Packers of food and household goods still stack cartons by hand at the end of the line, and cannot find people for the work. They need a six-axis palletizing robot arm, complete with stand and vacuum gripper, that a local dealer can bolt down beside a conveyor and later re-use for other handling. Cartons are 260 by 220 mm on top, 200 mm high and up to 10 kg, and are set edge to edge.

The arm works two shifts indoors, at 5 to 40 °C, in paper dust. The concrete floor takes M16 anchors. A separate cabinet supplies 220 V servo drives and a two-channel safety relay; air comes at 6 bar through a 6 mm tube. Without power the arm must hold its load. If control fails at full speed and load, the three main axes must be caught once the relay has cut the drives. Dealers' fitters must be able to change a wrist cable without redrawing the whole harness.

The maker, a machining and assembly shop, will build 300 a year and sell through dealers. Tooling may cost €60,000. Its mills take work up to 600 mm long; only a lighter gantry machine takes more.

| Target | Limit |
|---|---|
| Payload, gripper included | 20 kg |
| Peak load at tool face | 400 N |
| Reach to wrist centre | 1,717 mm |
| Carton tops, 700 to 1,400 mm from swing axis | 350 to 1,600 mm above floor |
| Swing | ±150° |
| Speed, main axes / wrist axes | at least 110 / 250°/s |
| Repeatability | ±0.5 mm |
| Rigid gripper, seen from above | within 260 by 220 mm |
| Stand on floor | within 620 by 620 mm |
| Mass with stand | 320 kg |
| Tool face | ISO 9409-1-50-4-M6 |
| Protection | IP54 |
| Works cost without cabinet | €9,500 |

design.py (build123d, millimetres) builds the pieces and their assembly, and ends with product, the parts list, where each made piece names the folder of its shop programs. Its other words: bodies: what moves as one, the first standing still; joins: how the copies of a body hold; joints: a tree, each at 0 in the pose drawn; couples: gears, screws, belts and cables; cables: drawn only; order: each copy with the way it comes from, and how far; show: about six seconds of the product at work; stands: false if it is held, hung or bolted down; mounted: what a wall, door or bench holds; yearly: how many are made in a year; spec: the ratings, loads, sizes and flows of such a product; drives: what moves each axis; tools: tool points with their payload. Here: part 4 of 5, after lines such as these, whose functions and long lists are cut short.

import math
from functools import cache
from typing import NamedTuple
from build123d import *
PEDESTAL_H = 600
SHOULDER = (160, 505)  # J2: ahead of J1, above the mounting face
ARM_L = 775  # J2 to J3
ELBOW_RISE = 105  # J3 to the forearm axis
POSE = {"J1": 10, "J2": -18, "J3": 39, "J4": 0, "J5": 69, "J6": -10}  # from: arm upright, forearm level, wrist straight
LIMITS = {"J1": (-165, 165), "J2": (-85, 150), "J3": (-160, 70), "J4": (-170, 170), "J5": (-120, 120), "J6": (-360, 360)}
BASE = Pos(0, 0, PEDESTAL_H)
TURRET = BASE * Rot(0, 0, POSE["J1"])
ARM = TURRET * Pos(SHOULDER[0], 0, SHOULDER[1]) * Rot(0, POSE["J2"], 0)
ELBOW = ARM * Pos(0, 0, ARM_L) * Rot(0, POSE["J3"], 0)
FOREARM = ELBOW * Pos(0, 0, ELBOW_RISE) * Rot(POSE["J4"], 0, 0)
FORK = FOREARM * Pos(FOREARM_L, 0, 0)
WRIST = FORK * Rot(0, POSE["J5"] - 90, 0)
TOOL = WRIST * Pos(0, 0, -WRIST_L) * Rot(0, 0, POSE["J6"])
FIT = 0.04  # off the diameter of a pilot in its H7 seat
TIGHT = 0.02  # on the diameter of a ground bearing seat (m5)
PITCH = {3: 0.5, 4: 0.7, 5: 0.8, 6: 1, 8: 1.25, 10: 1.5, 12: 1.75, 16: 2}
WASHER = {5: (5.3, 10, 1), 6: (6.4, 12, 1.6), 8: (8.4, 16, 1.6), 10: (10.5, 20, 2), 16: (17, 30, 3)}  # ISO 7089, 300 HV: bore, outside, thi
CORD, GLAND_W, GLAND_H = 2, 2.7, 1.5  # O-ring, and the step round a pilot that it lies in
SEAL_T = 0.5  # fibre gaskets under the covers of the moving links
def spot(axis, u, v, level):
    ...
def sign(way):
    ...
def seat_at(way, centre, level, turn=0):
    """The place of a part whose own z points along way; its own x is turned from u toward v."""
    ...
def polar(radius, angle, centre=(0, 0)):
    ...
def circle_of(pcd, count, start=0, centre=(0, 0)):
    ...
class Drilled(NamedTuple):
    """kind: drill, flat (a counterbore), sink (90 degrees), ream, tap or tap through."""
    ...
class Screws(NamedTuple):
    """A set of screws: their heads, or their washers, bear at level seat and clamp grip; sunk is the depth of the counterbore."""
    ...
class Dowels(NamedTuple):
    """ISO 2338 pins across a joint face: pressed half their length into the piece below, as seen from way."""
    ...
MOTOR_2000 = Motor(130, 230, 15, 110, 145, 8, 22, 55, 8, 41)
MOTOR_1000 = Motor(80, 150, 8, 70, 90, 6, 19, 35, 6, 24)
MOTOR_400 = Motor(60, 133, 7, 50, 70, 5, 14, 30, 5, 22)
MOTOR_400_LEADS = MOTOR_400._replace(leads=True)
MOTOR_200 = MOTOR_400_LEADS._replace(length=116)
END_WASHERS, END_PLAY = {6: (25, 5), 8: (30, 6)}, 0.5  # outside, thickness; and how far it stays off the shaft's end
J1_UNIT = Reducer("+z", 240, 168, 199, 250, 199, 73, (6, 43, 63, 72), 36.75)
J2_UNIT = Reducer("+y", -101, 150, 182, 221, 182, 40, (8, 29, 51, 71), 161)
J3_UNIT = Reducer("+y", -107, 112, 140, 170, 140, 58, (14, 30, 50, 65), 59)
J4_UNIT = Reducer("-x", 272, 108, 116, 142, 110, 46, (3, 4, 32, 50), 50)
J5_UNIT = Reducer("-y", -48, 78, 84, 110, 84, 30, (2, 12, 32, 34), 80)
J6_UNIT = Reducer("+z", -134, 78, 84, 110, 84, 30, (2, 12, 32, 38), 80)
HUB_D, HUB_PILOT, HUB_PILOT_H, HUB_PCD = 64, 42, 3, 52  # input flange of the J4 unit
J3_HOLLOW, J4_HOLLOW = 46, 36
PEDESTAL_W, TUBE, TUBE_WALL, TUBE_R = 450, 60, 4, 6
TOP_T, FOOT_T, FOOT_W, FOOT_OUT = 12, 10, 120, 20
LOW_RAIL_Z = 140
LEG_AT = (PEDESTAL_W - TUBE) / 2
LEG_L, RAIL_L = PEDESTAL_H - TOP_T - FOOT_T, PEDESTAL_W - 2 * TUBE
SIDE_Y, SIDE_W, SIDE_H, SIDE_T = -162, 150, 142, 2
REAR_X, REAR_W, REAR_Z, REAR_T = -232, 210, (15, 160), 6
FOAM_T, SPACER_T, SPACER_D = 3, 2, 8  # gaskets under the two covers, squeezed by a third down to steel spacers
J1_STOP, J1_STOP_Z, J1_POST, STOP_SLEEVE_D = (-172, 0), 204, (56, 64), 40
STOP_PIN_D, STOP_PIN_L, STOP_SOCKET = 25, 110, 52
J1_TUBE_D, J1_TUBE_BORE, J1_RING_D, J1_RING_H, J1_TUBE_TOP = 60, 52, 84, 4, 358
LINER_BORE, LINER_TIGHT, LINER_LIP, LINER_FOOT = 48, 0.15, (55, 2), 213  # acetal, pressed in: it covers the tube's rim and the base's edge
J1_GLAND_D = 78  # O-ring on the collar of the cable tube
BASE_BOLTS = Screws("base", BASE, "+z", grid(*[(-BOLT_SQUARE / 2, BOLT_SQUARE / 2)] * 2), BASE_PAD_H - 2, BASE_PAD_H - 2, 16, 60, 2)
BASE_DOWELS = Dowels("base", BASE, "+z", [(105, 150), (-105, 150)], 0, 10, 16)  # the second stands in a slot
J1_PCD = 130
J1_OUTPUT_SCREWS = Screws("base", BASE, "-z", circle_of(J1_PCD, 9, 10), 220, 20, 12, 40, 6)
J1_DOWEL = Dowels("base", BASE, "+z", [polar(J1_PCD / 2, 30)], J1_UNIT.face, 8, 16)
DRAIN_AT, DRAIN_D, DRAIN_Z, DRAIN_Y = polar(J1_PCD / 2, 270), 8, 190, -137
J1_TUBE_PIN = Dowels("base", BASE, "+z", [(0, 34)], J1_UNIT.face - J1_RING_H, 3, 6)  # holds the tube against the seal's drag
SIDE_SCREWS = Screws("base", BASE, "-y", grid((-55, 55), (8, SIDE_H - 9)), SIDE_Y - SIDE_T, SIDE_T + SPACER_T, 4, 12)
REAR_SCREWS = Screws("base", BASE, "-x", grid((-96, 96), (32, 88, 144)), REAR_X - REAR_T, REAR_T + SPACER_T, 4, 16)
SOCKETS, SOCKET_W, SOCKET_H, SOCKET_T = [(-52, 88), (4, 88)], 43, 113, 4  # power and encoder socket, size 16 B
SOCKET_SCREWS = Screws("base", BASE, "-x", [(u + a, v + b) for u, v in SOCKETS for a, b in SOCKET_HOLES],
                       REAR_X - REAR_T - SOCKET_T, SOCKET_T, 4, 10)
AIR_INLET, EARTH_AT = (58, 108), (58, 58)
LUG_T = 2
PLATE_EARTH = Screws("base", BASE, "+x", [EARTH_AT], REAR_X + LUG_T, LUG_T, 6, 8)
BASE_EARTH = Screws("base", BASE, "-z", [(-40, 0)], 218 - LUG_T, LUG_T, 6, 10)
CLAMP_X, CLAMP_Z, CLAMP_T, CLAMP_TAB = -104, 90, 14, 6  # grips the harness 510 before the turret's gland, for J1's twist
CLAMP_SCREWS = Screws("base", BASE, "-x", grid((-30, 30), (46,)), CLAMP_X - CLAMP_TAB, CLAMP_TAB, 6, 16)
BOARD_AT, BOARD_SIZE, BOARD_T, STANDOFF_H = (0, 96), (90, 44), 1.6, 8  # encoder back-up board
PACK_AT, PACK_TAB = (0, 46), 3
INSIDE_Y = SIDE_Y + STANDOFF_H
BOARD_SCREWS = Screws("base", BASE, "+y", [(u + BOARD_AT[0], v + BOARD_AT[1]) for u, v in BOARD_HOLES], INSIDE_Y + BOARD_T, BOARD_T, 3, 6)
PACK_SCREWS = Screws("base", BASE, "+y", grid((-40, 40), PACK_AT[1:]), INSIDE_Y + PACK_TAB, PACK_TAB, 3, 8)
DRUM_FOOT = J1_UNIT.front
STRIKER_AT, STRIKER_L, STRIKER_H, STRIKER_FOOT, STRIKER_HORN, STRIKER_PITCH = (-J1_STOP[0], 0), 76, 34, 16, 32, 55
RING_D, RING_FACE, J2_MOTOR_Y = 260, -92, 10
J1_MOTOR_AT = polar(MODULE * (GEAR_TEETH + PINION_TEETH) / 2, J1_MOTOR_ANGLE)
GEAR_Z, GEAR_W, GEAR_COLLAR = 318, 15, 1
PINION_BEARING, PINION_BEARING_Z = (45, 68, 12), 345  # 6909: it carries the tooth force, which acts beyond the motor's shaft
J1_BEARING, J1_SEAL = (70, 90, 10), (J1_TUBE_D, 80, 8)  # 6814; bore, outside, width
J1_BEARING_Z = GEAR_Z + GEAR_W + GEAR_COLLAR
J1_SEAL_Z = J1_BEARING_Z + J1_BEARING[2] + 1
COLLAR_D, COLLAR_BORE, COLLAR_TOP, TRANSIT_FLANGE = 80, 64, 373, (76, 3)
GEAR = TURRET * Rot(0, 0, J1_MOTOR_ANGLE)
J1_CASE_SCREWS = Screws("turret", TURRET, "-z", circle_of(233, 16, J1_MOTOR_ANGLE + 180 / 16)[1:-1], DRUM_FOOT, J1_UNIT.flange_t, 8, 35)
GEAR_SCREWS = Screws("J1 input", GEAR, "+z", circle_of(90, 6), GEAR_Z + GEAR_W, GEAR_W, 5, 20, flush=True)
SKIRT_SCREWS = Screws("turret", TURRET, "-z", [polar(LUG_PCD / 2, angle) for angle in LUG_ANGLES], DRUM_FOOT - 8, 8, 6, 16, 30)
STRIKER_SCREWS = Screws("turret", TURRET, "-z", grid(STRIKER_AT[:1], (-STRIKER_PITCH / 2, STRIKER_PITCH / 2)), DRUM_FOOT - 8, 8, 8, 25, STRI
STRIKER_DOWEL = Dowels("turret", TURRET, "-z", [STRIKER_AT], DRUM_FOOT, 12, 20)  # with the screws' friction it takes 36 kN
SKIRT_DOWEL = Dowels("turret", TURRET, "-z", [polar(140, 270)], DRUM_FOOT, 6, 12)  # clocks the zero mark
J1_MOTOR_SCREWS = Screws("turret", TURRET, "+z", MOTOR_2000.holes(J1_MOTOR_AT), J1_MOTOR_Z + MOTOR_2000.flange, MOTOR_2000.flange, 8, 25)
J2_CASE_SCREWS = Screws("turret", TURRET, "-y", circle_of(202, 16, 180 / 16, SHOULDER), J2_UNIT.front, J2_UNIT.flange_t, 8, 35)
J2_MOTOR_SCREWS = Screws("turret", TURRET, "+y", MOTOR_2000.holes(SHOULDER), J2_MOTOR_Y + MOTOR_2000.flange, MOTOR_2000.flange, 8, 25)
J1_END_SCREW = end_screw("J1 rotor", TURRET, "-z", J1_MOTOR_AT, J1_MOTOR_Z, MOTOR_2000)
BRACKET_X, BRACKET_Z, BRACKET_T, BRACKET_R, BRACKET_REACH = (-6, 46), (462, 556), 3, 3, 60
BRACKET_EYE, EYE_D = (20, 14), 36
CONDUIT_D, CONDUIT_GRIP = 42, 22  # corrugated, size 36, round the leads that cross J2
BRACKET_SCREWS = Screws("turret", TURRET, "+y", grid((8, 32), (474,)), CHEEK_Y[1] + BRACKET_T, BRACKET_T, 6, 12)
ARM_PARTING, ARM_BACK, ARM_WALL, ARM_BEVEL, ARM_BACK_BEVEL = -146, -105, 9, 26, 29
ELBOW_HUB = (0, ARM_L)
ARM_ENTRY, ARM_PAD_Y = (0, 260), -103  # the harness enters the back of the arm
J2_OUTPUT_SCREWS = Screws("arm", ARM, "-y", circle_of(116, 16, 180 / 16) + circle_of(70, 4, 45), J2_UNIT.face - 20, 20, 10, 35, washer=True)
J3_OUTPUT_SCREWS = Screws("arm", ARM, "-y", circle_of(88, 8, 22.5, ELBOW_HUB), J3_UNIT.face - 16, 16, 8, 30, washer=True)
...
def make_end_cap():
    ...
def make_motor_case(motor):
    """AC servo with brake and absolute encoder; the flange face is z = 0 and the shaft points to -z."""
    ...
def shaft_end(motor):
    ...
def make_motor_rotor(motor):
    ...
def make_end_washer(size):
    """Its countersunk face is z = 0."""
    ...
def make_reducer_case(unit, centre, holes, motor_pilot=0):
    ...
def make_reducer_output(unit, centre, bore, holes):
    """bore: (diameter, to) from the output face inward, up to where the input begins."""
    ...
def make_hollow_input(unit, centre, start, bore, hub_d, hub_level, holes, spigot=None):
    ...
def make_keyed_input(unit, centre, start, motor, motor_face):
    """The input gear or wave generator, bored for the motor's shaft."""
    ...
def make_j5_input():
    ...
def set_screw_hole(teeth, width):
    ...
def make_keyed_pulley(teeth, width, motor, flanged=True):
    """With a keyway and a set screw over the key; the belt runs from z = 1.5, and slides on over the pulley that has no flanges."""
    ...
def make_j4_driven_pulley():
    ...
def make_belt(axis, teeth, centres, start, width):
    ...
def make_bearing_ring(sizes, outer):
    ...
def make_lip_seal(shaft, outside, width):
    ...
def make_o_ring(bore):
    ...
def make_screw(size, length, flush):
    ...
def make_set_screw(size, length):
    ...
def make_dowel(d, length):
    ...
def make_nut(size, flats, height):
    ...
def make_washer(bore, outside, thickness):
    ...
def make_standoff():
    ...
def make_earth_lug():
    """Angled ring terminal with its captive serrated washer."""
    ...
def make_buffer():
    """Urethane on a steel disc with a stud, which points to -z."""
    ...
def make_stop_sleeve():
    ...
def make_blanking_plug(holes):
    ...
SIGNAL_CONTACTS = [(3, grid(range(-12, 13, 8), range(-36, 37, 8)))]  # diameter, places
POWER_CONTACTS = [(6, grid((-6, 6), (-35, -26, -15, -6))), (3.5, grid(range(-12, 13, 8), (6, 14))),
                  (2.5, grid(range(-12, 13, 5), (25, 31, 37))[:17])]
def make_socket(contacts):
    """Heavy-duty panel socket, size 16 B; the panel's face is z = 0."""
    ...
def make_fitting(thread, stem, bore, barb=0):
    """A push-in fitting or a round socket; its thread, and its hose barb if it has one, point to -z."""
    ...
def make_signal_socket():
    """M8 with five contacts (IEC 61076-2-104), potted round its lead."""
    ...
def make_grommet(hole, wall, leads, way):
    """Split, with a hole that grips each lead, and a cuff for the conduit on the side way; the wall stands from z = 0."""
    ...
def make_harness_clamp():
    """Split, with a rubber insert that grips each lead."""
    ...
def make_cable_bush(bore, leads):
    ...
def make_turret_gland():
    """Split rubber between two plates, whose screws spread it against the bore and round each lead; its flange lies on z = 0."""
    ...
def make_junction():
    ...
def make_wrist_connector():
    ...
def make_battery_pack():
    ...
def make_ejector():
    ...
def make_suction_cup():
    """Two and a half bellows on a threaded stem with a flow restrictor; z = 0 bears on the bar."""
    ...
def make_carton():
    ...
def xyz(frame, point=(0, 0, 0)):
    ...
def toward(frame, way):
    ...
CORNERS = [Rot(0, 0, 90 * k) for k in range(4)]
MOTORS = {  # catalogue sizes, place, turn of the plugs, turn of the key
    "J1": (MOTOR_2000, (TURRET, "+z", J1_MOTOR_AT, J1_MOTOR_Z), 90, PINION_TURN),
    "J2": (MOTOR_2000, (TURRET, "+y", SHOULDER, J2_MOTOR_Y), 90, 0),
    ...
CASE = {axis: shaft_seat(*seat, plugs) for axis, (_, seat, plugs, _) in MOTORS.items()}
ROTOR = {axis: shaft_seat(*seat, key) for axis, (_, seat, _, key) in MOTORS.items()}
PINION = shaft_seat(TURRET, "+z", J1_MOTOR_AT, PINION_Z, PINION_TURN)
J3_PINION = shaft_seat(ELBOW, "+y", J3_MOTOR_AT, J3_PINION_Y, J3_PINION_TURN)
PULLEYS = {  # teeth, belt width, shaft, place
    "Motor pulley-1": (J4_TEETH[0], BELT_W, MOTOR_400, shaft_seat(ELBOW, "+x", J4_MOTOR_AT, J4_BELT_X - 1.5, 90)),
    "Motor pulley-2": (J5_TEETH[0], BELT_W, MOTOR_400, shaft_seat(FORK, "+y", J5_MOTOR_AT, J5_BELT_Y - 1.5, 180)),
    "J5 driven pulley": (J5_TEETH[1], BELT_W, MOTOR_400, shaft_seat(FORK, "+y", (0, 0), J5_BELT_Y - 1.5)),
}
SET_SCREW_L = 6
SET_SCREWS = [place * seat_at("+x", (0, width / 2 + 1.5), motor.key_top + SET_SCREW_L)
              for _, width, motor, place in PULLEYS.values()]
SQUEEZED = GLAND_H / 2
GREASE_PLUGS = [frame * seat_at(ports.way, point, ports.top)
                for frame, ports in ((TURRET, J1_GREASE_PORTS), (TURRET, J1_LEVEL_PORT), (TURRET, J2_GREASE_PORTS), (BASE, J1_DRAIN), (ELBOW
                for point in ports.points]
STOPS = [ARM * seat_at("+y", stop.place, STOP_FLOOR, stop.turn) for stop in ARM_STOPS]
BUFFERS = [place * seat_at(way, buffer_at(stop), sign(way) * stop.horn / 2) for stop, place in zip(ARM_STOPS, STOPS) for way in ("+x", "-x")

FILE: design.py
SPACERS = [seat * Pos(0, 0, -screws.grip) for screws in (SIDE_SCREWS, REAR_SCREWS) for seat in screws.seats()]
LUGS = [screws.seats()[0] * Pos(0, 0, -LUG_T) * Rot(0, 0, 90) for screws in (BASE_EARTH, PLATE_EARTH, ARM_EARTH)]

TRUNK = [  # the way of the harness: body, frame, point, direction
    *[("base", BASE, (x, 0, CLAMP_Z), "+x") for x in (CLAMP_X - CLAMP_T, CLAMP_X)],
    ("base", BASE, (10, 0, 45), "+x"), ("base", BASE, (72, 0, 105), "+z"), ("base", BASE, (36, 0, 158), (-1, 0, 0.4)),  # a slack loop
    ("base", BASE, (0, 0, LINER_FOOT - 2), "+z"), *[("turret", TURRET, (0, 0, COLLAR_TOP + up), "+z") for up in (-BUSH_L, TRANSIT_FLANGE[1])],
    *[("turret", TURRET, (*BRACKET_EYE, BRACKET_Z[1] + up), "+z") for up in (-15, 3 + CONDUIT_GRIP)],
    ("arm", ARM, (-26, -5, 330), (0.5, 0, 1)), ("arm", ARM, (22, 70, 412), (0.3, 1, 0)),  # the conduit is 800 long; J2 at 150 takes 640
    ("arm", ARM, (30, 150, 338), (-0.1, 0, -1)), ("arm", ARM, (0, 70, ARM_ENTRY[1]), "-y"),
    *[("arm", ARM, (0, ARM_BACK + out, ARM_ENTRY[1]), "-y") for out in (3 + CONDUIT_GRIP, -14)],
    ("arm", ARM, (0, -162, 305), "+z"), ("arm", ARM, (0, -154, ARM_L - J3_STOP_R), "+z"), ("arm", ARM, (0, -138.5, ARM_L - 76), "+z"),
    ("arm", ARM, (0, -143, ARM_L - 30), "+z"), ("arm", ARM, (0, J3_UNIT.face - 5, ARM_L), "+y"),
    ("elbow", ELBOW, (0, J3_UNIT.face + J3_GUIDE_L + 2, 0), "+y"), ("elbow", ELBOW, (0, 97, 0), "+y"), ("elbow", ELBOW, (-28, 129, 0), "-x"),
    *[("elbow", ELBOW, (JUNCTION_AT[0], JUNCTION_Y + (JUNCTION_T + way * PLUG_L) / 2, JUNCTION_AT[1]), "-y") for way in (1, -1)],
    ("elbow", ELBOW, (-36, 13, 28), (0.8, 0, 1)), ("elbow", ELBOW, (24, 16, 84), (1, 0, 0.6)), ("elbow", ELBOW, (J4_PULLEY_X - 12, 0, ELBOW_RISE), "+x"),
    ("forearm", FOREARM, (ADAPTER_X[1] + 4, 0, 0), "+x"), *[("forearm", FORK, (NECK_X + x, 0, 0), "+x") for x in (2, NECK_T + 2)],
]
ON_TURRET, AT_BRACKET, AT_ENTRY, AFTER_J3, AT_JUNCTION, AT_NECK = 7, 8, 14, 21, 24, 30  # stations of the trunk
FOREARM_LEADS = {  # diameter, and place in the bundle
    "J5 power": (6, polar(6.4, 0)), "J5 encoder": (5, polar(6.4, 72)), "J6 power": (6, polar(6.4, 144)), "J6 encoder": (5, polar(6.4, 216)),
    "signal": (4, polar(6.4, 288)), "air": (6, (0, 0)),
}
ARM_LEADS = FOREARM_LEADS | {"J3 power": (7, polar(11.2, 36)), "J3 encoder": (5, polar(11.2, 108)), "J4 power": (6, polar(11.2, 180)),
                             "J4 encoder": (5, polar(11.2, 252)), "earth": (3, polar(11.2, 324))}
LEADS = ARM_LEADS | {"J1 power": (10, polar(16.5, 0)), "J1 encoder": (6, polar(18, 60)),
                     "J2 power": (10, polar(16.5, 288)), "J2 encoder": (6, polar(18, 324))}


def stations():
    """The bundle's cross-section at each point of the trunk, carried along without twist."""
    across, last, found = Vector(0, 1, 0), Vector(1, 0, 0), []
    for _, frame, point, way in TRUNK:
        ahead = Vector(toward(frame, way))
        if (normal := last.cross(ahead)).length > 1e-6:
            across = across.rotate(Axis((0, 0, 0), normal), last.get_angle(ahead))
        last = ahead
        found.append(Plane(xyz(frame, point), across, ahead).location)
    return found


STATIONS = stations()

J6_OUTPUT = J6_UNIT._replace(face=TOOL_T)
J3_INPUT = J3_UNIT._replace(way="+z")
J1_GREASE_WAYS = (Drilled("+z", circle_of(J1_PCD, 3), J1_UNIT.end, 14, 9, "flat"), Drilled("-z", [DRAIN_AT], J1_UNIT.face, DRAIN_D, J1_UNIT.lengths[3], "flat"))
UNIT_HOLES = {  # of the bought reducers: in the case, the output and the input
    "J1": ([*J1_CASE_SCREWS.clear(), J1_GREASE_WAYS[0]], [J1_OUTPUT_SCREWS.tapped(), J1_DOWEL.slipped(), J1_GREASE_WAYS[1]], [GEAR_SCREWS.tapped(5.5)]),
    "J2": (J2_CASE_SCREWS.clear(), [J2_OUTPUT_SCREWS.tapped(), J2_DOWEL.pressed()], []),
    "J3": (J3_CASE_SCREWS.clear(), [J3_OUTPUT_SCREWS.tapped(), J3_DOWEL.pressed()], [J3_GEAR_SCREWS.tapped(9)]),
    "J4": (J4_CASE_SCREWS.clear(), [J4_OUTPUT_SCREWS.tapped(), J4_DOWEL.pressed()], [J4_HUB_SCREWS.tapped(7.5)]),
    "J5": (J5_CASE_SCREWS.clear(), [J5_OUTPUT_SCREWS.tapped(), J5_DOWEL.pressed()], []),
    "J6": ([*J6_CASE_SCREWS.clear(), J6_ADAPTER_SCREWS.tapped()], [J6_OUTPUT_SCREWS.tapped(), J6_DOWEL.pressed()], []),
}
# All are set with medium threadlocker, except the earth screws, which have serrated washers. Those at the reducers, the stops and
# the forearm tube are class 12.9, tightened to 9 (M5), 15 (M6), 36 (M8), 72 (M10) and 125 N m (M12); the others are class 8.8.
# On aluminium they stand on hard washers, which press 210 MPa at most.
# At a friction of 0.15 the output faces then carry 5700 (J1), 7200 (J2), 1480 (J3), 740 (J4), 470 (J5) and 290 N m (J6).
FASTENERS = [
    BASE_BOLTS, J1_OUTPUT_SCREWS, SIDE_SCREWS, REAR_SCREWS, CLAMP_SCREWS, SOCKET_SCREWS,
    PLATE_EARTH, BASE_EARTH, BOARD_SCREWS, PACK_SCREWS,
    J1_CASE_SCREWS, GEAR_SCREWS, SKIRT_SCREWS, STRIKER_SCREWS, J1_MOTOR_SCREWS, J1_END_SCREW, J2_CASE_SCREWS, J2_MOTOR_SCREWS, BRACKET_SCREWS,
    J2_OUTPUT_SCREWS, J3_OUTPUT_SCREWS, *HUB_SCREWS, *ARM_STOP_SCREWS, ARM_EARTH,
    J3_CASE_SCREWS, J3_GEAR_SCREWS, J3_MOTOR_SCREWS, J3_END_SCREW, J4_CASE_SCREWS, J4_HUB_SCREWS, J4_PULLEY_SCREWS, J4_PLATE_SCREWS, J4_MOTOR_SCREWS,
    PEAR_SCREWS, LID_SCREWS, BACK_SCREWS, CAP_SCREWS, JUNCTION_SCREWS,
    J4_OUTPUT_SCREWS, TUBE_ROOT_SCREWS, TUBE_TIP_SCREWS, J5_CASE_SCREWS, J5_PLATE_SCREWS, J5_MOTOR_SCREWS, WRIST_PLUG_SCREWS, *OVAL_SCREWS,
    J5_OUTPUT_SCREWS, TRUNNION_SCREWS, J6_CASE_SCREWS, J6_ADAPTER_SCREWS, J6_MOTOR_SCREWS, J6_OUTPUT_SCREWS,
    GRIP_SCREWS, BAR_SCREWS, CARRIER_SCREWS, EJECTOR_SCREWS, *END_SCREWS,
    BASE_DOWELS, J1_DOWEL, J1_TUBE_PIN, SKIRT_DOWEL, STRIKER_DOWEL,
    J2_DOWEL, J3_DOWEL, J4_DOWEL, *TUBE_DOWELS, J5_DOWEL, J6_DOWEL, GRIP_DOWEL,
]
WASHERED = [group for group in FASTENERS if isinstance(group, Screws) and group.washer]


def fasteners(piece):
    sets = [group for group in FASTENERS if group.piece == piece]
    first = sets[0]
    shape = make_dowel(first.d, first.length) if isinstance(first, Dowels) else make_screw(first.size, first.length, first.flush)
    return [place * shape for group in sets for place in group.places()]


def washers(size):
    return copies(make_washer(*WASHER[size]), [seat for group in WASHERED if group.size == size for seat in group.seats()])


def copies(shape, places):
    return [place * shape for place in places]


if __name__ == "__main__":
    large_case, large_rotor = make_motor_case(MOTOR_2000), make_motor_rotor(MOTOR_2000)
    ends = [bar * Rot(0, 0, turn) for bar in BARS for turn in (0, 180)]
    assembly = Compound(children=[
        BASE * make_pedestal_top(),  # Pedestal top-1
        *copies(make_pedestal_leg(), [turn * Pos(LEG_AT, LEG_AT, FOOT_T) for turn in CORNERS]),  # Pedestal leg
        *copies(make_pedestal_rail(), [turn * seat_at("+x", (LEG_AT, z), -RAIL_L / 2) for z in (PEDESTAL_H - TOP_T - TUBE / 2, LOW_RAIL_Z) for turn in CORNERS]),  # Pedestal rail
        *copies(make_pedestal_foot(), [turn * Pos(LEG_AT + FOOT_OUT, LEG_AT + FOOT_OUT) for turn in CORNERS]),  # Pedestal foot
        *copies(make_washer(*WASHER[16]), [BASE * seat_at("-z", point, -TOP_T) for point in BASE_BOLTS.points]),  # Washer M16
        *copies(make_nut(16, 24, 14.8), [BASE * seat_at("-z", point, -TOP_T - WASHER[16][2]) for point in BASE_BOLTS.points]),  # Nut M16
        BASE * make_base(),  # Base-1
        BASE * make_side_gasket(),  # Side gasket-1
        BASE * make_rear_gasket(),  # Rear gasket-1
        *copies(make_washer(4.3, SPACER_D, SPACER_T), SPACERS),  # Gasket spacer
        BASE * make_side_cover(),  # Side cover-1
        *copies(make_standoff(), [BASE * seat_at("+y", point, SIDE_Y) for point in STANDOFF_POINTS]),  # Standoff
        BASE * seat_at("+y", BOARD_AT, INSIDE_Y) * make_battery_board(),  # Battery board-1
        BASE * seat_at("+y", PACK_AT, INSIDE_Y) * make_battery_pack(),  # Battery pack-1
        BASE * make_connector_plate(),  # Connector plate-1
        BASE * seat_at("-x", SOCKETS[0], REAR_X - REAR_T) * make_socket(POWER_CONTACTS),  # Power socket-1
        BASE * seat_at("-x", SOCKETS[1], REAR_X - REAR_T) * make_socket(SIGNAL_CONTACTS),  # Panel socket-1
        BASE * seat_at("-x", AIR_INLET, REAR_X - REAR_T) * make_fitting(12, 16, 4),  # Air inlet-1
        BASE * seat_at("+x", AIR_INLET, REAR_X) * make_nut(12, 18, 6),  # Thin nut M12-1
        *copies(make_earth_lug(), LUGS),  # Earth lug
        BASE * seat_at("+z", J1_STOP, J1_STOP_Z) * make_stop_sleeve(),  # Stop sleeve-1
        BASE * seat_at("+z", J1_STOP, J1_STOP_Z - STOP_SOCKET) * make_stop_pin(),  # Stop pin-1
        STOPS[0] * make_stop_block(),  # Stop block-1
        STOPS[1] * make_j3_stop_block(),  # J3 stop block-1
        *copies(make_buffer(), BUFFERS),  # Stop buffer
        BASE * Pos(0, 0, J1_UNIT.face - J1_RING_H) * make_j1_cable_tube(),  # J1 cable tube-1
        BASE * Pos(0, 0, LINER_FOOT) * make_j1_cable_liner(),  # J1 cable liner-1
        BASE * Pos(0, 0, J1_UNIT.face + J1_RING_H - SQUEEZED) * make_o_ring(J1_GLAND_D),  # Tube O-ring-1
        BASE * seat_at("+z", DRAIN_AT, J1_UNIT.face - SQUEEZED) * make_o_ring(DRAIN_D + 1),  # Drain O-ring-1
        BASE * make_harness_clamp(),  # Harness clamp-1
        TURRET * make_reducer_case(J1_UNIT, (0, 0), UNIT_HOLES["J1"][0]),  # J1 reducer case-1
        BASE * make_reducer_output(J1_UNIT, (0, 0), [(J1_RING_D, J1_RING_H)], UNIT_HOLES["J1"][1]),  # J1 reducer output-1
        GEAR * make_hollow_input(J1_UNIT, (0, 0), 10, J1_TUBE_D + 2, 104, GEAR_Z, UNIT_HOLES["J1"][2], (J1_BEARING[0] + TIGHT, J1_SEAL_Z - 1 - GEAR_Z)),  # J1 reducer input-1
        GEAR * Pos(0, 0, GEAR_Z) * make_centre_gear(),  # Centre gear-1

        TURRET * Pos(0, 0, J1_BEARING_Z) * make_bearing_ring(J1_BEARING, False),  # Gear bearing inner ring-1
        TURRET * Pos(0, 0, J1_BEARING_Z) * make_bearing_ring(J1_BEARING, True),  # Gear bearing outer ring-1
        TURRET * Pos(0, 0, J1_SEAL_Z) * make_lip_seal(*J1_SEAL),  # Lip seal-1
        TURRET * Pos(0, 0, J1_UNIT.back + SQUEEZED) * make_o_ring(J1_UNIT.spigot_d),  # J1 reducer O-ring-1
        TURRET * make_turret(),  # Turret-1
        STATIONS[ON_TURRET] * Pos(0, 0, -TRANSIT_FLANGE[1]) * make_turret_gland(),  # Turret gland-1
        *copies(make_set_screw(8, 10), GREASE_PLUGS),  # Grease plug
        TURRET * make_j1_skirt(),  # J1 skirt-1
        TURRET * seat_at("-z", STRIKER_AT, DRUM_FOOT, 90) * make_j1_striker(),  # J1 striker-1
        PINION * make_j1_pinion(),  # J1 pinion-1
        J1_END_SCREW.seats()[0] * make_end_washer(8),  # End washer M8-1
        TURRET * seat_at("+z", J1_MOTOR_AT, PINION_BEARING_Z) * make_bearing_ring(PINION_BEARING, False),  # Pinion bearing inner ring-1
        TURRET * seat_at("+z", J1_MOTOR_AT, PINION_BEARING_Z) * make_bearing_ring(PINION_BEARING, True),  # Pinion bearing outer ring-1
        *copies(large_case, [CASE["J1"], CASE["J2"]]),  # Motor 2 kW case
        *copies(large_rotor, [ROTOR["J1"], ROTOR["J2"]]),  # Motor 2 kW rotor
        *copies(make_o_ring(MOTOR_2000.pilot), [CASE[axis] * Pos(0, 0, -SQUEEZED) for axis in ("J1", "J2")]),  # Motor O-ring
        TURRET * make_reducer_case(J2_UNIT, SHOULDER, UNIT_HOLES["J2"][0]),  # J2 reducer case-1
        ARM * make_reducer_output(J2_UNIT, (0, 0), [(0, 20)], UNIT_HOLES["J2"][1]),  # J2 reducer output-1
        TURRET * make_keyed_input(J2_UNIT, SHOULDER, 20, MOTOR_2000, J2_MOTOR_Y),  # J2 reducer input-1
        TURRET * seat_at("+y", SHOULDER, J2_UNIT.back + SQUEEZED) * make_o_ring(J2_UNIT.spigot_d),  # J2 reducer O-ring-1
        TURRET * make_harness_bracket(),  # Harness bracket-1
        STATIONS[AT_BRACKET] * Pos(0, 0, 15 - BRACKET_T) * make_grommet(EYE_D, BRACKET_T, ARM_LEADS.values(), 1),  # Bracket grommet-1
        ARM * make_upper_arm(),  # Upper arm-1
        STATIONS[AT_ENTRY] * Pos(0, 0, 3 + CONDUIT_GRIP) * make_grommet(EYE_D + 8, ARM_WALL, ARM_LEADS.values(), -1),  # Arm grommet-1
        ARM * make_shoulder_hub_gasket(),  # Shoulder hub gasket-1
        ARM * make_elbow_hub_gasket(),  # Elbow hub gasket-1
        ARM * make_shoulder_hub_cover(),  # Shoulder hub cover-1
        ARM * Pos(0, 0, ARM_L) * make_elbow_hub_cover(),  # Elbow hub cover-1
        ARM * seat_at("+y", ELBOW_HUB, J3_UNIT.face) * make_j3_cable_guide(),  # J3 cable guide-1
        FOREARM * seat_at("-x", (0, 0), J4_UNIT.face) * make_cable_guide(),  # Cable guide-1
        ELBOW * make_reducer_case(J3_UNIT, (0, 0), UNIT_HOLES["J3"][0]),  # J3 reducer case-1
        ARM * make_reducer_output(J3_UNIT, ELBOW_HUB, [(GUIDE_FLANGE, GUIDE_FLANGE_T), (J3_HOLLOW, 10)], UNIT_HOLES["J3"][1]),  # J3 reducer output-1
        J3_GEAR * make_hollow_input(J3_INPUT, (0, 0), 10, J3_HOLLOW, J3_HUB_D, J3_GEAR_Y, UNIT_HOLES["J3"][2], (J3_SEAL[0] - FIT / 2, J3_ROOF[1] - J3_GEAR_Y)),  # J3 reducer input-1
        ELBOW * seat_at("+y", (0, 0), J3_UNIT.back + SQUEEZED) * make_o_ring(J3_UNIT.spigot_d),  # J3 reducer O-ring-1
        ELBOW * seat_at("+y", (0, 0), J3_ROOF[0]) * make_lip_seal(*J3_SEAL),  # J3 lip seal-1
        ELBOW * make_elbow_housing(),  # Elbow housing-1
        ELBOW * make_junction(),  # Forearm connector-1
        J3_GEAR * Pos(0, 0, J3_GEAR_Y) * make_j3_gear(),  # J3 gear-1
        CASE["J3"] * Pos(0, 0, -SQUEEZED) * make_o_ring(round(J3_MOTOR_RING)),  # J3 motor O-ring-1
        CASE["J3"] * make_motor_case(MOTOR_1000),  # Motor 1 kW case-1
        ROTOR["J3"] * make_motor_rotor(MOTOR_1000),  # Motor 1 kW rotor-1
        J3_PINION * make_j3_pinion(),  # J3 pinion-1
        J3_END_SCREW.seats()[0] * make_end_washer(6),  # End washer M6-1
        ELBOW * make_j3_cover_gasket(),  # J3 cover gasket-1
        ELBOW * make_lid_gasket(),  # Lid gasket-1
        ELBOW * make_back_gasket(),  # Back gasket-1
        ELBOW * make_cap_gasket(),  # Cap gasket-1
        ELBOW * make_j3_motor_cover(),  # J3 motor cover-1
        ELBOW * make_elbow_lid(),  # Elbow lid-1
        ELBOW * make_elbow_back_cover(),  # Elbow back cover-1
        ELBOW * seat_at("-y", CAP_AT, CAP_Y - SEAL_T) * make_outlet_cap(),  # Outlet cap-1
        ELBOW * make_reducer_case(J4_UNIT, J4_AXIS, UNIT_HOLES["J4"][0]),  # J4 reducer case-1
        FOREARM * make_reducer_output(J4_UNIT, (0, 0), [(GUIDE_FLANGE, GUIDE_FLANGE_T), (J4_HOLLOW, 10)], UNIT_HOLES["J4"][1]),  # J4 reducer output-1
        ELBOW * make_hollow_input(J4_UNIT, J4_AXIS, 10, J4_HOLLOW, HUB_D, J4_HUB_X, UNIT_HOLES["J4"][2], (HUB_PILOT - FIT, HUB_PILOT_H)),  # J4 reducer input-1
        ELBOW * make_j4_pulley_hub(),  # J4 pulley hub-1
        ELBOW * make_j4_driven_pulley(),  # J4 driven pulley-1
        ELBOW * make_j4_motor_plate(),  # J4 motor plate-1
        *copies(make_blanking_plug(J4_TAP_HOLES), [ELBOW * seat_at("+x", point, BOX_X[1]) for point in J4_TAP_HOLES.points]),  # Elbow plug
        CASE["J4"] * make_motor_case(MOTOR_400),  # Motor 400 W case-1
        ROTOR["J4"] * make_motor_rotor(MOTOR_400),  # Motor 400 W rotor-1
        CASE["J5"] * make_motor_case(MOTOR_400_LEADS),  # Wrist motor 400 W case-1
        ROTOR["J5"] * make_motor_rotor(MOTOR_400_LEADS),  # Wrist motor 400 W rotor-1
        *copies(make_keyed_pulley(*PULLEYS["Motor pulley-1"][:3]), [PULLEYS[f"Motor pulley-{k}"][3] for k in (1, 2)]),  # Motor pulley
        ELBOW * make_belt("x", J4_TEETH, (J4_MOTOR_AT, J4_AXIS), J4_BELT_X, BELT_W),  # J4 belt-1
        FOREARM * make_j4_adapter(),  # J4 adapter-1
        FOREARM * make_forearm_tube(),  # Forearm tube-1
        STATIONS[AT_NECK] * make_cable_bush(TIP_BORE, FOREARM_LEADS.values()),  # Forearm cable bush-1
        FORK * make_wrist_housing(),  # Wrist housing-1
        *copies(make_blanking_plug(KEY_HOLES), [FORK * seat_at("+x", point, THROAT_X) for point in KEY_HOLES.points]),  # Blanking plug
        FORK * make_wrist_connector(),  # Wrist connector-1
        *copies(make_oval_gasket(), [FORK, FORK * Rot(180, 0, 0)]),  # Oval gasket
        *copies(make_oval_cover(), [FORK, FORK * Rot(180, 0, 0)]),  # Oval cover
        FORK * seat_at("-z", OUTLETS[0], OUTLET_Z) * make_fitting(8, OUTLET_STEM, 3, OUTLET_BARB),  # Air outlet-1
        FORK * seat_at("-z", OUTLETS[1], OUTLET_Z) * make_signal_socket(),  # Signal socket-1
        FORK * make_reducer_case(J5_UNIT, (0, 0), UNIT_HOLES["J5"][0]),  # J5 reducer case-1
        WRIST * make_reducer_output(J5_UNIT, (0, 0), [(0, 12)], UNIT_HOLES["J5"][1]),  # J5 reducer output-1
        FORK * make_j5_input(),  # J5 reducer input-1
        PULLEYS["J5 driven pulley"][3] * make_keyed_pulley(*PULLEYS["J5 driven pulley"][:3], False),  # J5 driven pulley-1
        FORK * make_j5_motor_plate(),  # J5 motor plate-1
        FORK * make_belt("y", J5_TEETH, (J5_MOTOR_AT, (0, 0)), J5_BELT_Y, BELT_W),  # J5 belt-1
        *copies(make_set_screw(4, SET_SCREW_L), SET_SCREWS),  # Set screw M4x6
        FORK * seat_at("+y", (0, 0), J5_BEARING_Y) * make_bearing_ring(J5_BEARING, False),  # Wrist bearing inner ring-1
        FORK * seat_at("+y", (0, 0), J5_BEARING_Y) * make_bearing_ring(J5_BEARING, True),  # Wrist bearing outer ring-1
        WRIST * make_wrist_body(),  # Wrist body-1
        WRIST * make_trunnion(),  # Trunnion-1
        WRIST * make_j6_motor_adapter(),  # J6 motor adapter-1
        CASE["J6"] * make_motor_case(MOTOR_200),  # Motor 200 W case-1
        ROTOR["J6"] * make_motor_rotor(MOTOR_200),  # Motor 200 W rotor-1
        WRIST * make_reducer_case(J6_UNIT, (0, 0), UNIT_HOLES["J6"][0], MOTOR_200.pilot),  # J6 reducer case-1
        TOOL * make_reducer_output(J6_OUTPUT, (0, 0), [(0, 12)], UNIT_HOLES["J6"][1]),  # J6 reducer output-1
        WRIST * make_keyed_input(J6_UNIT, (0, 0), 12, MOTOR_200, J6_MOTOR_Z),  # J6 reducer input-1
        TOOL * make_tool_flange(),  # Tool flange-1
        TOOL * make_centring_ring(),  # Centring ring-1
        TOOL * make_gripper_plate(),  # Gripper plate-1
        TOOL * make_carrier_plate(),  # Carrier plate-1
        TOOL * make_ejector(),  # Ejector-1
        *copies(make_o_ring(VACUUM_D + 1), [TOOL * seat_at("+z", seal.corners[0][:2], seal.top - SQUEEZED) for seal in VACUUM_SEALS]),  # Vacuum O-ring
        *copies(make_vacuum_bar(), BARS),  # Vacuum bar
        *copies(make_end_gasket(), ends),  # End gasket
        *copies(make_end_cap(), ends),  # End cap
        *copies(make_suction_cup(), [bar * Pos(*point, -BAR_H / 2) for bar in BARS for point in CUP_POINTS]),  # Suction cup
        TOOL * Pos(0, 0, BAR_TOP - BAR_H - CUP_H) * make_carton(),  # Carton-1
        *washers(5),  # Washer M5
        *washers(6),  # Washer M6
        *washers(8),  # Washer M8
        *washers(10),  # Washer M10
        *fasteners("Countersunk screw M4x12"),  # Countersunk screw M4x12
        *fasteners("Countersunk screw M5x20"),  # Countersunk screw M5x20
        *fasteners("Countersunk screw M6x20"),  # Countersunk screw M6x20
        *fasteners("Countersunk screw M8x25"),  # Countersunk screw M8x25
        *fasteners("Dowel 3x6"),  # Dowel 3x6
        *fasteners("Dowel 6x12"),  # Dowel 6x12
        *fasteners("Dowel 8x16"),  # Dowel 8x16
        *fasteners("Dowel 10x16"),  # Dowel 10x16
        *fasteners("Dowel 12x20"),  # Dowel 12x20
        *fasteners("Screw M3x6"),  # Screw M3x6
        *fasteners("Screw M3x8"),  # Screw M3x8
        *fasteners("Screw M4x10"),  # Screw M4x10
        *fasteners("Screw M4x12"),  # Screw M4x12
        *fasteners("Screw M4x16"),  # Screw M4x16
        *fasteners("Screw M4x20"),  # Screw M4x20
        *fasteners("Screw M4x25"),  # Screw M4x25
        *fasteners("Screw M4x40"),  # Screw M4x40
        *fasteners("Screw M5x12"),  # Screw M5x12
        *fasteners("Screw M5x16"),  # Screw M5x16
        *fasteners("Screw M5x30"),  # Screw M5x30
        *fasteners("Screw M6x8"),  # Screw M6x8
        *fasteners("Screw M6x10"),  # Screw M6x10
        *fasteners("Screw M6x12"),  # Screw M6x12
        *fasteners("Screw M6x16"),  # Screw M6x16
        *fasteners("Screw M6x25"),  # Screw M6x25
        *fasteners("Screw M6x30"),  # Screw M6x30
        *fasteners("Screw M8x20"),  # Screw M8x20
        *fasteners("Screw M8x25"),  # Screw M8x25
        *fasteners("Screw M8x30"),  # Screw M8x30
        *fasteners("Screw M8x35"),  # Screw M8x35
        *fasteners("Screw M10x30"),  # Screw M10x30
        *fasteners("Screw M10x35"),  # Screw M10x35
        *fasteners("Screw M12x40"),  # Screw M12x40
        *fasteners("Screw M16x60"),  # Screw M16x60
    ])


# ================================================================ the product
def named(piece, count, first=1):
    return [f"{piece}-{k}" for k in range(first, first + count)]


def names(group):
    earlier = FASTENERS[:[other is group for other in FASTENERS].index(True)]
    return named(group.piece, len(group.points), 1 + sum(len(other.points) for other in earlier if other.piece == group.piece))


def washer_names(group):
    earlier = WASHERED[:[other is group for other in WASHERED].index(True)]
    return named(f"Washer M{group.size}", len(group.points), 1 + sum(len(other.points) for other in earlier if other.size == group.size))


def threads(holes):
    return [{"male": False, "d": hole.d, "pitch": PITCH[hole.d], "from": list(spot(hole.way, *p, hole.top)),
             "to": list(spot(hole.way, *p, hole.top - sign(hole.way) * hole.depth))}
            for hole in holes if hole.kind.startswith("tap") for p in hole.points]


def stem(d, length):
    return [{"male": True, "d": d, "pitch": PITCH[d], "from": [0, 0, 0], "to": [0, 0, length]}]


GREEN, CYAN, GREY, BLUE, BLACK = "#3f9c3a paint", "#3aa4b2 paint", "#8c8c92 paint", "#14288c paint", "blackened steel"
S235, A356, AL, SHEET_AL, GEAR_STEEL = "mild steel S235", "aluminium A356", "aluminium 6061-T6", "aluminium 5052-H32", "case-hardening steel 16MnCr5"
MADE = {  # the foundry delivers the A356 castings heat-treated to T6
    "Pedestal top": (S235, GREY), "Pedestal leg": (S235, GREY), "Pedestal rail": (S235, GREY), "Pedestal foot": (S235, GREY),
    "Base": ("ductile iron", GREEN), "Side cover": (S235, GREEN), "Connector plate": (S235, GREEN), "Battery board": ("FR4", "green"),
    "J1 cable tube": ("steel C45", BLACK), "Centre gear": (GEAR_STEEL, "steel"), "J1 pinion": (GEAR_STEEL, "steel"),
    "Turret": ("ductile iron", CYAN), "J1 skirt": (A356, CYAN), "Harness bracket": (S235, CYAN),
    "Upper arm": (A356, GREEN), "Shoulder hub cover": (SHEET_AL, GREEN), "Elbow hub cover": (SHEET_AL, GREEN),
    "Cable guide": (AL, "aluminium"), "Elbow housing": (A356, CYAN), "J3 motor cover": (A356, CYAN), "Elbow lid": (A356, CYAN),
    "Elbow back cover": (A356, CYAN), "Outlet cap": (AL, CYAN), "J3 gear": (GEAR_STEEL, "steel"), "J3 pinion": (GEAR_STEEL, "steel"),
    "J4 pulley hub": (AL, "aluminium"), "J4 motor plate": (S235, "zinc steel"), "J5 motor plate": (S235, "zinc steel"),
    "J4 adapter": (AL, GREEN), "Forearm tube": (A356, GREEN), "Wrist housing": (A356, GREEN), "Oval cover": (A356, GREEN),
    "Wrist body": (A356, CYAN), "Trunnion": ("steel C45", BLACK), "J6 motor adapter": (AL, "aluminium"),
    "Tool flange": ("steel C45", "zinc steel"),
    "Centring ring": (AL, "aluminium"), "Gripper plate": (AL, "aluminium"), "Carrier plate": (AL, "aluminium"),
    "Vacuum bar": ("aluminium 6063-T6", "aluminium"), "End gasket": ("rubber NBR", "black rubber"), "End cap": (AL, BLUE),
    "Side gasket": ("foam", "black rubber"), "Rear gasket": ("foam", "black rubber"), "Stop block": ("structural steel S355", GREEN),
    "J1 striker": ("structural steel S355", CYAN),
    "J3 cable guide": (AL, "aluminium"), **dict.fromkeys(GASKETS, ("card", "dark grey plastic")),
    "Stop pin": ("structural steel S355", "zinc steel"), "J3 stop block": ("structural steel S355", GREEN),
    "J1 cable liner": ("acetal (POM)", "black plastic"),
}
SERVOS = {  # name: rating, finish, grams of case and rotor
    "Motor 2 kW": ("130 mm AC servo motor 220 V 2 kW 9.55 N m 3500 rpm with shaft oil seal", CYAN, 8700, 2800),
    "Motor 1 kW": ("80 mm AC servo motor 220 V 1 kW 3.18 N m 5000 rpm with shaft oil seal", "black paint", 2600, 700),
    "Motor 400 W": ("60 mm AC servo motor 220 V 400 W 1.27 N m 6000 rpm", "black paint", 1350, 350),
    "Wrist motor 400 W": ("60 mm AC servo motor 220 V 400 W 1.27 N m 6000 rpm with 150 mm flying leads", "black paint", 1350, 350),
    "Motor 200 W": ("60 mm AC servo motor 220 V 200 W 0.64 N m 6000 rpm with 400 mm flying leads", "black paint", 1050, 250),
}
REDUCERS = {  # name, finish of the case, grams of case, output and input
    "J1": ("hollow cycloidal reducer size 100C, 36.75:1, 980 N m, with main bearings and seals", "steel", 8200, 10100, 1200),
    "J2": ("two-stage cycloidal reducer size 125N, 161:1, 1225 N m, with main bearings and seals", "steel", 5400, 7900, 600),
    "J3": ("hollow-shaft cycloidal reducer size 170, 59:1, 420 N m, with main bearings and seals", "steel", 3900, 4100, 600),
    "J4": ("hollow strain wave reducer size 32, 50:1, 99 N m, sealed, with crossed roller bearing", CYAN, 1800, 1900, 400),
    "J5": ("strain wave reducer size 25 with input shaft, 80:1, 82 N m, sealed, with crossed roller bearing", "steel", 850, 750, 130),
    "J6": ("strain wave reducer size 25 with keyed wave generator on an Oldham coupling, 80:1, 82 N m, sealed, with crossed roller bearing",
           "steel", 850, 700, 110),
}


def bought(name, material, finish, grams=None, **more):
    return {"bought": name, "material": material, "finish": finish, **({"grams": grams} if grams else {}), **more}


def pulley(name, key, grams):
    return bought(name, AL, "aluminium", grams, threads=threads([set_screw_hole(*PULLEYS[key][:2])]))


def o_ring(bore):
    return {"bought": f"ORING {bore}x{CORD}", "material": "rubber NBR"}


PIECES = {name: {"folder": name.lower().replace(" ", "_"), "material": material, "finish": finish}
          for name, (material, finish) in MADE.items()}
for name, (rating, finish, *grams) in SERVOS.items():
    for part, look, weight in zip(("case", "rotor"), (finish, "steel"), grams):
        PIECES[f"{name} {part}"] = bought(f"{rating}, 24 V holding brake, 17-bit multi-turn absolute encoder", "steel", look, weight)
for name, motor in (("Motor 2 kW", MOTOR_2000), ("Motor 1 kW", MOTOR_1000)):
    PIECES[f"{name} rotor"]["threads"] = threads(shaft_end(motor))
for axis, (name, finish, *grams) in REDUCERS.items():
    for part, look, weight, holes in zip(("case", "output", "input"), (finish, "steel", "steel"), grams, UNIT_HOLES[axis]):
        PIECES[f"{axis} reducer {part}"] = bought(name, "steel", look, weight, threads=threads(holes))
for name, size, grams in (("Gear bearing", "6814", 67), ("Wrist bearing", "6814-2RS", 67), ("Pinion bearing", "6909-2RS", 63)):
    for part in ("inner", "outer"):
        PIECES[f"{name} {part} ring"] = bought(f"ball bearing {size}", "bearing steel 100Cr6", "steel", grams)
for group in FASTENERS:
    standard = "ISO2338" if isinstance(group, Dowels) else "ISO10642" if group.flush else "ISO4762"
    PIECES[group.piece] = {"bought": f"{standard} {group.piece.split()[-1]}"}
PIECES |= {
    **{f"Washer M{size}": {"bought": f"ISO7089 M{size}"} for size in WASHER},
    "Nut M16": {"bought": "ISO4032 M16"}, "Thin nut M12": {"bought": "ISO4035 M12"},
    "Standoff": bought("weld stud 6 x 8 with M3 inside thread, ISO 13918 IT", S235, "zinc steel", 1.4, threads=threads(STANDOFF_THREAD)),
    "Gasket spacer": bought("steel spacer 4.3 x 8 x 2", S235, "zinc steel", 0.6),
    "Grease plug": {"bought": "ISO4026 M8x10"},  # set with thread sealant
    "Set screw M4x6": {"bought": "ISO4026 M4x6"},
    "J1 reducer O-ring": o_ring(J1_UNIT.spigot_d), "J2 reducer O-ring": o_ring(J2_UNIT.spigot_d),
    "Motor O-ring": o_ring(MOTOR_2000.pilot), "Vacuum O-ring": o_ring(VACUUM_D + 1), "Tube O-ring": o_ring(J1_GLAND_D),
    "J3 reducer O-ring": o_ring(J3_UNIT.spigot_d), "J3 motor O-ring": o_ring(round(J3_MOTOR_RING)), "Drain O-ring": o_ring(DRAIN_D + 1),
    **{f"End washer M{size}": bought(f"countersunk shaft end washer {outside} x {thickness} for M{size}", "steel C45", BLACK)
       for size, (outside, thickness) in END_WASHERS.items()},
    "Stop sleeve": bought("urethane bush 25 x 40 x 58, 90 Shore A", "TPU", "#3f9c3a plastic", 53),
    "Stop buffer": bought("urethane buffer 25 x 10, 90 Shore A, with M6 stud", "TPU", "#3f9c3a plastic", 14, threads=stem(6, -BUFFER_STUD)),
    "Blanking plug": bought("push-in blanking plug 18", "rubber EPDM", "black rubber", 2),
    "Elbow plug": bought("push-in blanking plug 6", "rubber EPDM", "black rubber", 0.4),
    "Turret gland": bought("split expanding cable transit 64 with flange and strain relief, 15 leads, IP65", "rubber EPDM", "black rubber", 90),
    "J3 lip seal": bought("radial shaft seal 55 x 70 x 8", "rubber NBR", "black rubber", 20),
    "Lip seal": bought("radial shaft seal 60 x 80 x 8", "rubber NBR", "black rubber", 25),
    "Battery pack": bought("encoder battery pack 3.6 V 5.2 Ah, two primary ER14505 cells, fused, with lead and plug",
                           "ABS", "black plastic", 55),
    "Power socket": bought("heavy-duty modular panel socket size 16 B: 8 contacts 690 V 40 A, 8 contacts 400 V 16 A, "
                           "17 contacts 250 V 10 A and earth, coded", "PC", "dark grey plastic", 190),
    "Panel socket": bought("heavy-duty panel socket size 16 B, 40 contacts and earth, 500 V 16 A, coded", "PC", "dark grey plastic", 160),
    "Air inlet": bought("push-in bulkhead fitting M12 for 6 mm tube", "brass", "nickel", 14, threads=stem(12, -16)),
    "Air outlet": bought("bulkhead union M8 for 6 mm tube, push-in to hose barb", "brass", "nickel", 8, threads=stem(8, -OUTLET_STEM)),
    "Signal socket": bought("M8 panel socket, 5 contacts 30 V 3 A, B-coded", "brass", "nickel", 6, threads=stem(8, -OUTLET_STEM)),
    "Earth lug": bought("angled ring terminal M6 for 2.5 mm2, with serrated washer", "copper", "tin", 3),
    "Forearm connector": bought("holder with five keyed in-line plugs and sockets 14 mm, 8 contacts 250 V 10 A, and a 6 mm air coupling",
                                "PA6-GF30", "dark grey plastic", 110),
    "Wrist connector": bought("holder with four keyed in-line plugs and sockets 14 mm, 8 contacts 250 V 10 A", "PA6-GF30", "dark grey plastic", 75),
    "Harness clamp": bought("split harness clamp 60 with rubber insert, 15 leads", "PA6-GF30", "black plastic", 70),
    "Forearm cable bush": bought("split cable transit bush 52, 6 leads", "rubber EPDM", "black rubber", 28),
    "Bracket grommet": bought("split strain-relief grommet 36 x 3, 11 leads, with a cuff for conduit size 36", "rubber EPDM", "black rubber", 24),
    "Arm grommet": bought("split strain-relief grommet 44 x 9, 11 leads, with a cuff for conduit size 36", "rubber EPDM", "black rubber", 36),
    "J4 driven pulley": bought("timing pulley HTD 48-5M-9, finish-bored 42 H7, with four holes", AL, "aluminium", 105),
    "Motor pulley": pulley("timing pulley 24-5M-9, bore 14", "Motor pulley-1", 35),
    "J5 driven pulley": pulley("timing pulley 30-5M-9, bore 14", "J5 driven pulley", 55),
    "J4 belt": bought("timing belt HTD 335-5M-9", "rubber CR", "black rubber", 12),
    "J5 belt": bought("timing belt HTD 550-5M-9", "rubber CR", "black rubber", 20),
    "Ejector": bought("twin vacuum ejector 6 bar, normally open, with 24 V suction and blow-off valves and vacuum switch, M8 plug of 5 contacts",
                      "PA6-GF30", "light grey plastic", 180),
    "Suction cup": bought("bellows suction cup 40 mm, 2.5 folds, M10 stem with flow restrictor", "silicone",
                          "#e4e0da plastic", 24, threads=stem(CUP_THREAD, BAR_FLOOR)),
    "Carton": bought("carton 260 x 220 x 200", "card", "#80200f paint", 10000, prop=True),
}

PLUGS = named("Grease plug", len(GREASE_PLUGS))  # J1's fill and vents, its level, J2's two, J1's drain, J3's two
KEY_PLUGS, TAP_PLUGS = named("Blanking plug", len(KEY_HOLES.points)), named("Elbow plug", len(J4_TAP_HOLES.points))
STOP_BLOCKS = ["Stop block-1", "J3 stop block-1"]
CUPS = named("Suction cup", 2 * len(CUP_POINTS))
LEGS, RAILS, FEET = named("Pedestal leg", 4), named("Pedestal rail", 8), named("Pedestal foot", 4)
BODIES = {
    "base": ["Base-1", "J1 reducer output-1"],
    "turret": ["Turret-1", "J1 skirt-1", "J1 striker-1", "J1 reducer case-1", "Gear bearing outer ring-1", "Lip seal-1",
               "J1 reducer O-ring-1", "J2 reducer O-ring-1",
               *named("Motor 2 kW case", 2), *named("Motor O-ring", 2), "J2 reducer case-1",
               "Harness bracket-1", "Bracket grommet-1", "Turret gland-1", "Pinion bearing outer ring-1", *PLUGS[:6]],
    "arm": ["Upper arm-1", "J2 reducer output-1", "J3 reducer output-1", "J3 cable guide-1",
            "Arm grommet-1", "Shoulder hub cover-1", "Elbow hub cover-1",
            "Shoulder hub gasket-1", "Elbow hub gasket-1", *STOP_BLOCKS, *named("Stop buffer", 4), "Earth lug-3"],
    "elbow": ["Elbow housing-1", "J3 reducer case-1", "J4 reducer case-1", "J3 reducer O-ring-1", "J3 motor O-ring-1", "J3 lip seal-1", *PLUGS[7:],
              "J4 motor plate-1", "Motor 1 kW case-1", "Motor 400 W case-1",
              "J3 cover gasket-1", "Lid gasket-1", "Back gasket-1", "Cap gasket-1",
              "J4 belt-1", "J3 motor cover-1", "Elbow lid-1", "Elbow back cover-1", "Outlet cap-1", "Forearm connector-1", *TAP_PLUGS],
    "forearm": ["Wrist housing-1", "J4 reducer output-1", "Cable guide-1", "J4 adapter-1",
                "Forearm tube-1", *named("Oval cover", 2), "Air outlet-1",
                "Signal socket-1", "J5 reducer case-1", "J5 motor plate-1", "Wrist motor 400 W case-1", "J5 belt-1", "Wrist bearing outer ring-1",
                "Forearm cable bush-1", "Wrist connector-1", *named("Oval gasket", 2), *KEY_PLUGS],
    "wrist": ["Wrist body-1", "J5 reducer output-1", "Trunnion-1", "Wrist bearing inner ring-1",
              "J6 motor adapter-1", "Motor 200 W case-1", "J6 reducer case-1"],
    "tool": ["Tool flange-1", "J6 reducer output-1", "Centring ring-1", "Gripper plate-1",
             "Carrier plate-1", "Ejector-1", *named("Vacuum O-ring", 6),
             *named("Vacuum bar", 2), *named("End gasket", 4), *named("End cap", 4), *CUPS, "Carton-1"],
    "J1 input": ["J1 reducer input-1", "Centre gear-1", "Gear bearing inner ring-1"],
    "J1 rotor": ["Motor 2 kW rotor-1", "J1 pinion-1", "End washer M8-1", "Pinion bearing inner ring-1"],
    "J2 rotor": ["Motor 2 kW rotor-2", "J2 reducer input-1"],
    "J3 input": ["J3 reducer input-1", "J3 gear-1"],
    "J3 rotor": ["Motor 1 kW rotor-1", "J3 pinion-1", "End washer M6-1"],
    "J4 input": ["J4 reducer input-1", "J4 pulley hub-1", "J4 driven pulley-1"],
    "J4 rotor": ["Motor 400 W rotor-1", "Motor pulley-1", "Set screw M4x6-1"],
    "J5 input": ["J5 reducer input-1", "J5 driven pulley-1", "Set screw M4x6-3"],
    "J5 rotor": ["Wrist motor 400 W rotor-1", "Motor pulley-2", "Set screw M4x6-2"],
    "J6 rotor": ["Motor 200 W rotor-1", "J6 reducer input-1"],
}
for group in FASTENERS:
    BODIES[group.body] += names(group)
for group in WASHERED:
    BODIES[group.body] += washer_names(group)


def hinge(name, on, moves, frame, way, point=(0, 0, 0)):
    limits = {"range": [end - POSE[name] for end in LIMITS[name]]} if name in LIMITS else {}
    return {"name": name, "type": "hinge", "on": on, "moves": moves, "at": xyz(frame, point), "axis": toward(frame, way), **limits}


def spinner(body, on, frame, way, point=(0, 0, 0)):
    return hinge(body, on, body, frame, way, point)


def reduction(body, axis, ratio, turning="output"):
    return {"follows": body, "drive": axis, "ratio": ratio, "between": [f"{axis} reducer input-1", f"{axis} reducer {turning}-1"], "unit": True}


def belt_stage(axis, motor_pulley):
    return {"follows": f"{axis} rotor", "drive": f"{axis} input", "between": [motor_pulley, f"{axis} driven pulley-1"], "belt": f"{axis} belt-1"}


def drive(axis, motor, copy, rated, peak, speed):
    return {"joint": axis, "by": [f"{motor} case-{copy}", f"{motor} rotor-{copy}"], "rated": rated, "peak": peak, "speed": speed, "brake": True}


def put(what, frame=None, way=None, travel=None):
    step = {"put": [what] if isinstance(what, str) else what}
    return step | ({"from": toward(frame, way), "travel": travel} if way else {})


def unit(axis):
    return [f"{axis} reducer {part}-1" for part in ("output", "case", "input")]


def servo(motor, copy=1):
    return [f"{motor} case-{copy}", f"{motor} rotor-{copy}"]


def fit(group, travel=10):
    return put(names(group), group.frame, group.way, group.length + travel)


def fit_washered(group, travel=10):
    return put(washer_names(group), group.frame, group.way, group.length + travel), fit(group, travel)


def earthed(k, screw, travel=10):
    return put(f"Earth lug-{k}", screw.frame, screw.way, 15 + travel), fit(screw, travel)


def looped(belt):
    return {"put": [belt], "in_place": "wound"}


def aside(name, *steps):
    return {"group": name, "steps": list(steps)}

def keyed(key, screw):
    place = PULLEYS[key][3]
    return put(key if key[-1].isdigit() else f"{key}-1", place, "-z", 40), put(f"Set screw M4x6-{screw}", place, "+x", 25)


# ---------------------------------------------------------------- harness
# The cabinet is left out; everything ends at the two panel sockets and the air inlet of the base.
# Rails: 220 V three-phase from six drives in the cabinet (J1, J2: 10 A, 30 A peak, 2.5 mm2; J3: 5.5 A, 16 A peak, 1 mm2;
#   J4, J5: 2.8 A, 8.5 A peak, 0.5 mm2; J6: 1.6 A, 4.8 A peak, 0.5 mm2), each with its earth core, through the power socket
#   (J1 and J2 on its 40 A contacts, J3 and J4 on the 16 A ones, J5, J6 and the brakes, with three common returns, on the 10 A ones).
#   24 V 4 A from the cabinet for the six brakes (a pair in each power lead, switched by that drive's brake output).
#   5 V 0.2 A from each drive for its encoder (RS-485, one encoder lead each), through the encoder socket.
#   3.6 V 0.2 mA from the battery pack, through the battery board, to the back-up pair of every encoder lead.
#   24 V 0.3 A from the cabinet's I/O board for the ejector, by the signal lead's five cores: +24 V, 0 V, suction off, blow-off,
#   and the vacuum switch's output. Air at 6 bar.
# The earth cores bond the turret, elbow, forearm and wrist through the motors' flanges; base, plate and upper arm have their own lugs.
# All leads are torsion cable, good for 360 degrees a metre: J1 asks 320, J3 220 and J4 300. At J5 they lie in a loop under the oval cover.
# The stop buttons open the cabinet's two-channel safety relay: it cuts the drives, and the brakes close.
def lead(d, finish, *points):
    return {"d": d, "finish": finish, "through": [[body, xyz(frame, point), toward(frame, way)] for body, frame, point, way in points]}


def strand(name, start, first, last, *ends):
    """One lead: from start, along the trunk from station first to last at its place in the bundle, to its own ends."""
    d, lie = LEADS[name]
    spread = lambda k: PLUG_SPREAD if k in (AT_JUNCTION, ONWARD) else 1
    bundled = [(TRUNK[k][0], STATIONS[k], (lie[0] * spread(k), lie[1] * spread(k), 0), "+z") for k in range(first, last + 1)]
    return lead(d, SHEATHS[name.split()[-1]], *start, *bundled, *ends)


def pin(socket, k, way="+x"):
    u, v = SOCKETS[socket]
    return "base", BASE, (REAR_X - REAR_T + 24, u + (-8, 8)[k % 2], v + 14 * (k // 2) - 28), way


def plug(body, axis, which, way="-x"):
    motor = MOTORS[axis][0]
    across, along_z, height, _ = motor.plugs()[which]
    return body, CASE[axis], (motor.frame / 2 + height, across, along_z), way


def wrist_plug(k, end, way="+x"):
    return "forearm", FORK, (WRIST_PLUG_X + end * PLUG_L / 2, *WRIST_PLUGS[k]), way


def in_fork(*points):
    return [("forearm", FORK, point, way) for point, way in points]


def past_j5_motor(side, y):
    """From the wrist's neck, over or under the J5 motor, out into the room under the oval cover."""
    return [("forearm", FORK, (-256, 14 + y, side * 34), (1, 0.5, side * 0.5)), ("forearm", FORK, (-J5_CENTRES, 57 + y, side * (41 + y / 2)), (1, 1, 0))]


def lug(body, k):
    return body, LUGS[k], (7.5, 0, 10), "-z"


SHEATHS = {"power": "black rubber", "encoder": "dark grey plastic", "signal": "black rubber",
           "air": "light grey plastic", "earth": "yellow plastic"}
ONWARD, LAST = AT_JUNCTION + 1, len(TRUNK) - 1
FEEDS = pin(0, 4), pin(1, 4), pin(0, 5), pin(1, 5), pin(1, 6), ("base", BASE, (REAR_X - REAR_T + 16, *AIR_INLET), "+x")
CABLES = [
    strand("J1 power", [pin(0, 0)], 0, ON_TURRET, ("turret", TURRET, (58, 84, 418), (0.3, 1, 0)),
           ("turret", TURRET, (45, 215, 500), (-0.4, 0.6, 1)), ("turret", TURRET, (-5, 250, 546), "-x"), plug("turret", "J1", 0)),
    strand("J1 encoder", [pin(1, 0)], 0, ON_TURRET, ("turret", TURRET, (42, 70, 440), (0, 1, 1)),
           ("turret", TURRET, (45, 190, 570), (-0.2, 1, 0.6)), ("turret", TURRET, (-10, 225, 604), "-x"), plug("turret", "J1", 1)),
    strand("J2 power", [pin(0, 1)], 0, ON_TURRET, ("turret", TURRET, (66, 70, 500), (0.1, 0.6, 1)),
           ("turret", TURRET, (110, 150, 635), (1, 0.3, 0.2)), plug("turret", "J2", 0)),
    strand("J2 encoder", [pin(1, 1)], 0, ON_TURRET, ("turret", TURRET, (78, 100, 480), (0, 1, 1)),
           ("turret", TURRET, (120, 212, 612), (1, 0.2, 0.2)), plug("turret", "J2", 1)),
    strand("J3 power", [pin(0, 2)], 0, AFTER_J3, ("elbow", ELBOW, (9, 52, 20), (0.1, 1, 0.6)), plug("elbow", "J3", 0)),
    strand("J3 encoder", [pin(1, 2)], 0, AFTER_J3, ("elbow", ELBOW, (14, 96, 14), "+y"), plug("elbow", "J3", 1)),
    strand("J4 power", [pin(0, 3)], 0, AFTER_J3, ("elbow", ELBOW, (14, 40, 42), "+z"), ("elbow", ELBOW, (22, 0, 108), (0.4, -1, 0.4)),
           ("elbow", ELBOW, (53, -52, 140), (0.4, -0.1, 1)), plug("elbow", "J4", 0)),
    strand("J4 encoder", [pin(1, 3)], 0, AFTER_J3, ("elbow", ELBOW, (4, 42, 42), "+z"), ("elbow", ELBOW, (8, 0, 112), (0.2, -1, 0.4)),
           ("elbow", ELBOW, (15, -53, 152), (0.1, 0, 1)), plug("elbow", "J4", 1)),
    lead(CONDUIT_D, "black plastic", ("turret", TURRET, (*BRACKET_EYE, BRACKET_Z[1] + 3), "+z"), *TRUNK[AT_BRACKET + 1:AT_ENTRY + 1],
         ("arm", ARM, (0, ARM_BACK + 3, ARM_ENTRY[1]), "-y")),
    *[strand(name, [feed], 0, AT_JUNCTION) for name, feed in zip(FOREARM_LEADS, FEEDS)],
    strand("J5 power", [], ONWARD, LAST, *in_fork(((-256, 2, -33), (1, 0.3, -0.5)), ((-222, 26, -44), (0.5, 1, 0)), ((-185, 76, -44), (1, 0.3, 0)),
                                                  ((-80, 77, -46), "+x"), ((-56, 74, -25), "+z")), wrist_plug(1, 1, "-x")),
    strand("J5 encoder", [], ONWARD, LAST, *in_fork(((-256, -6, -33), (1, 0.3, -0.5)), ((-212, 24, -42), (0.5, 1, 0)), ((-175, 70, -38), (1, 0.4, -0.2)),
                                                    ((-80, 70, -53), "+x"), ((-64, 71, -37.5), "+z")), wrist_plug(0, 1, "-x")),
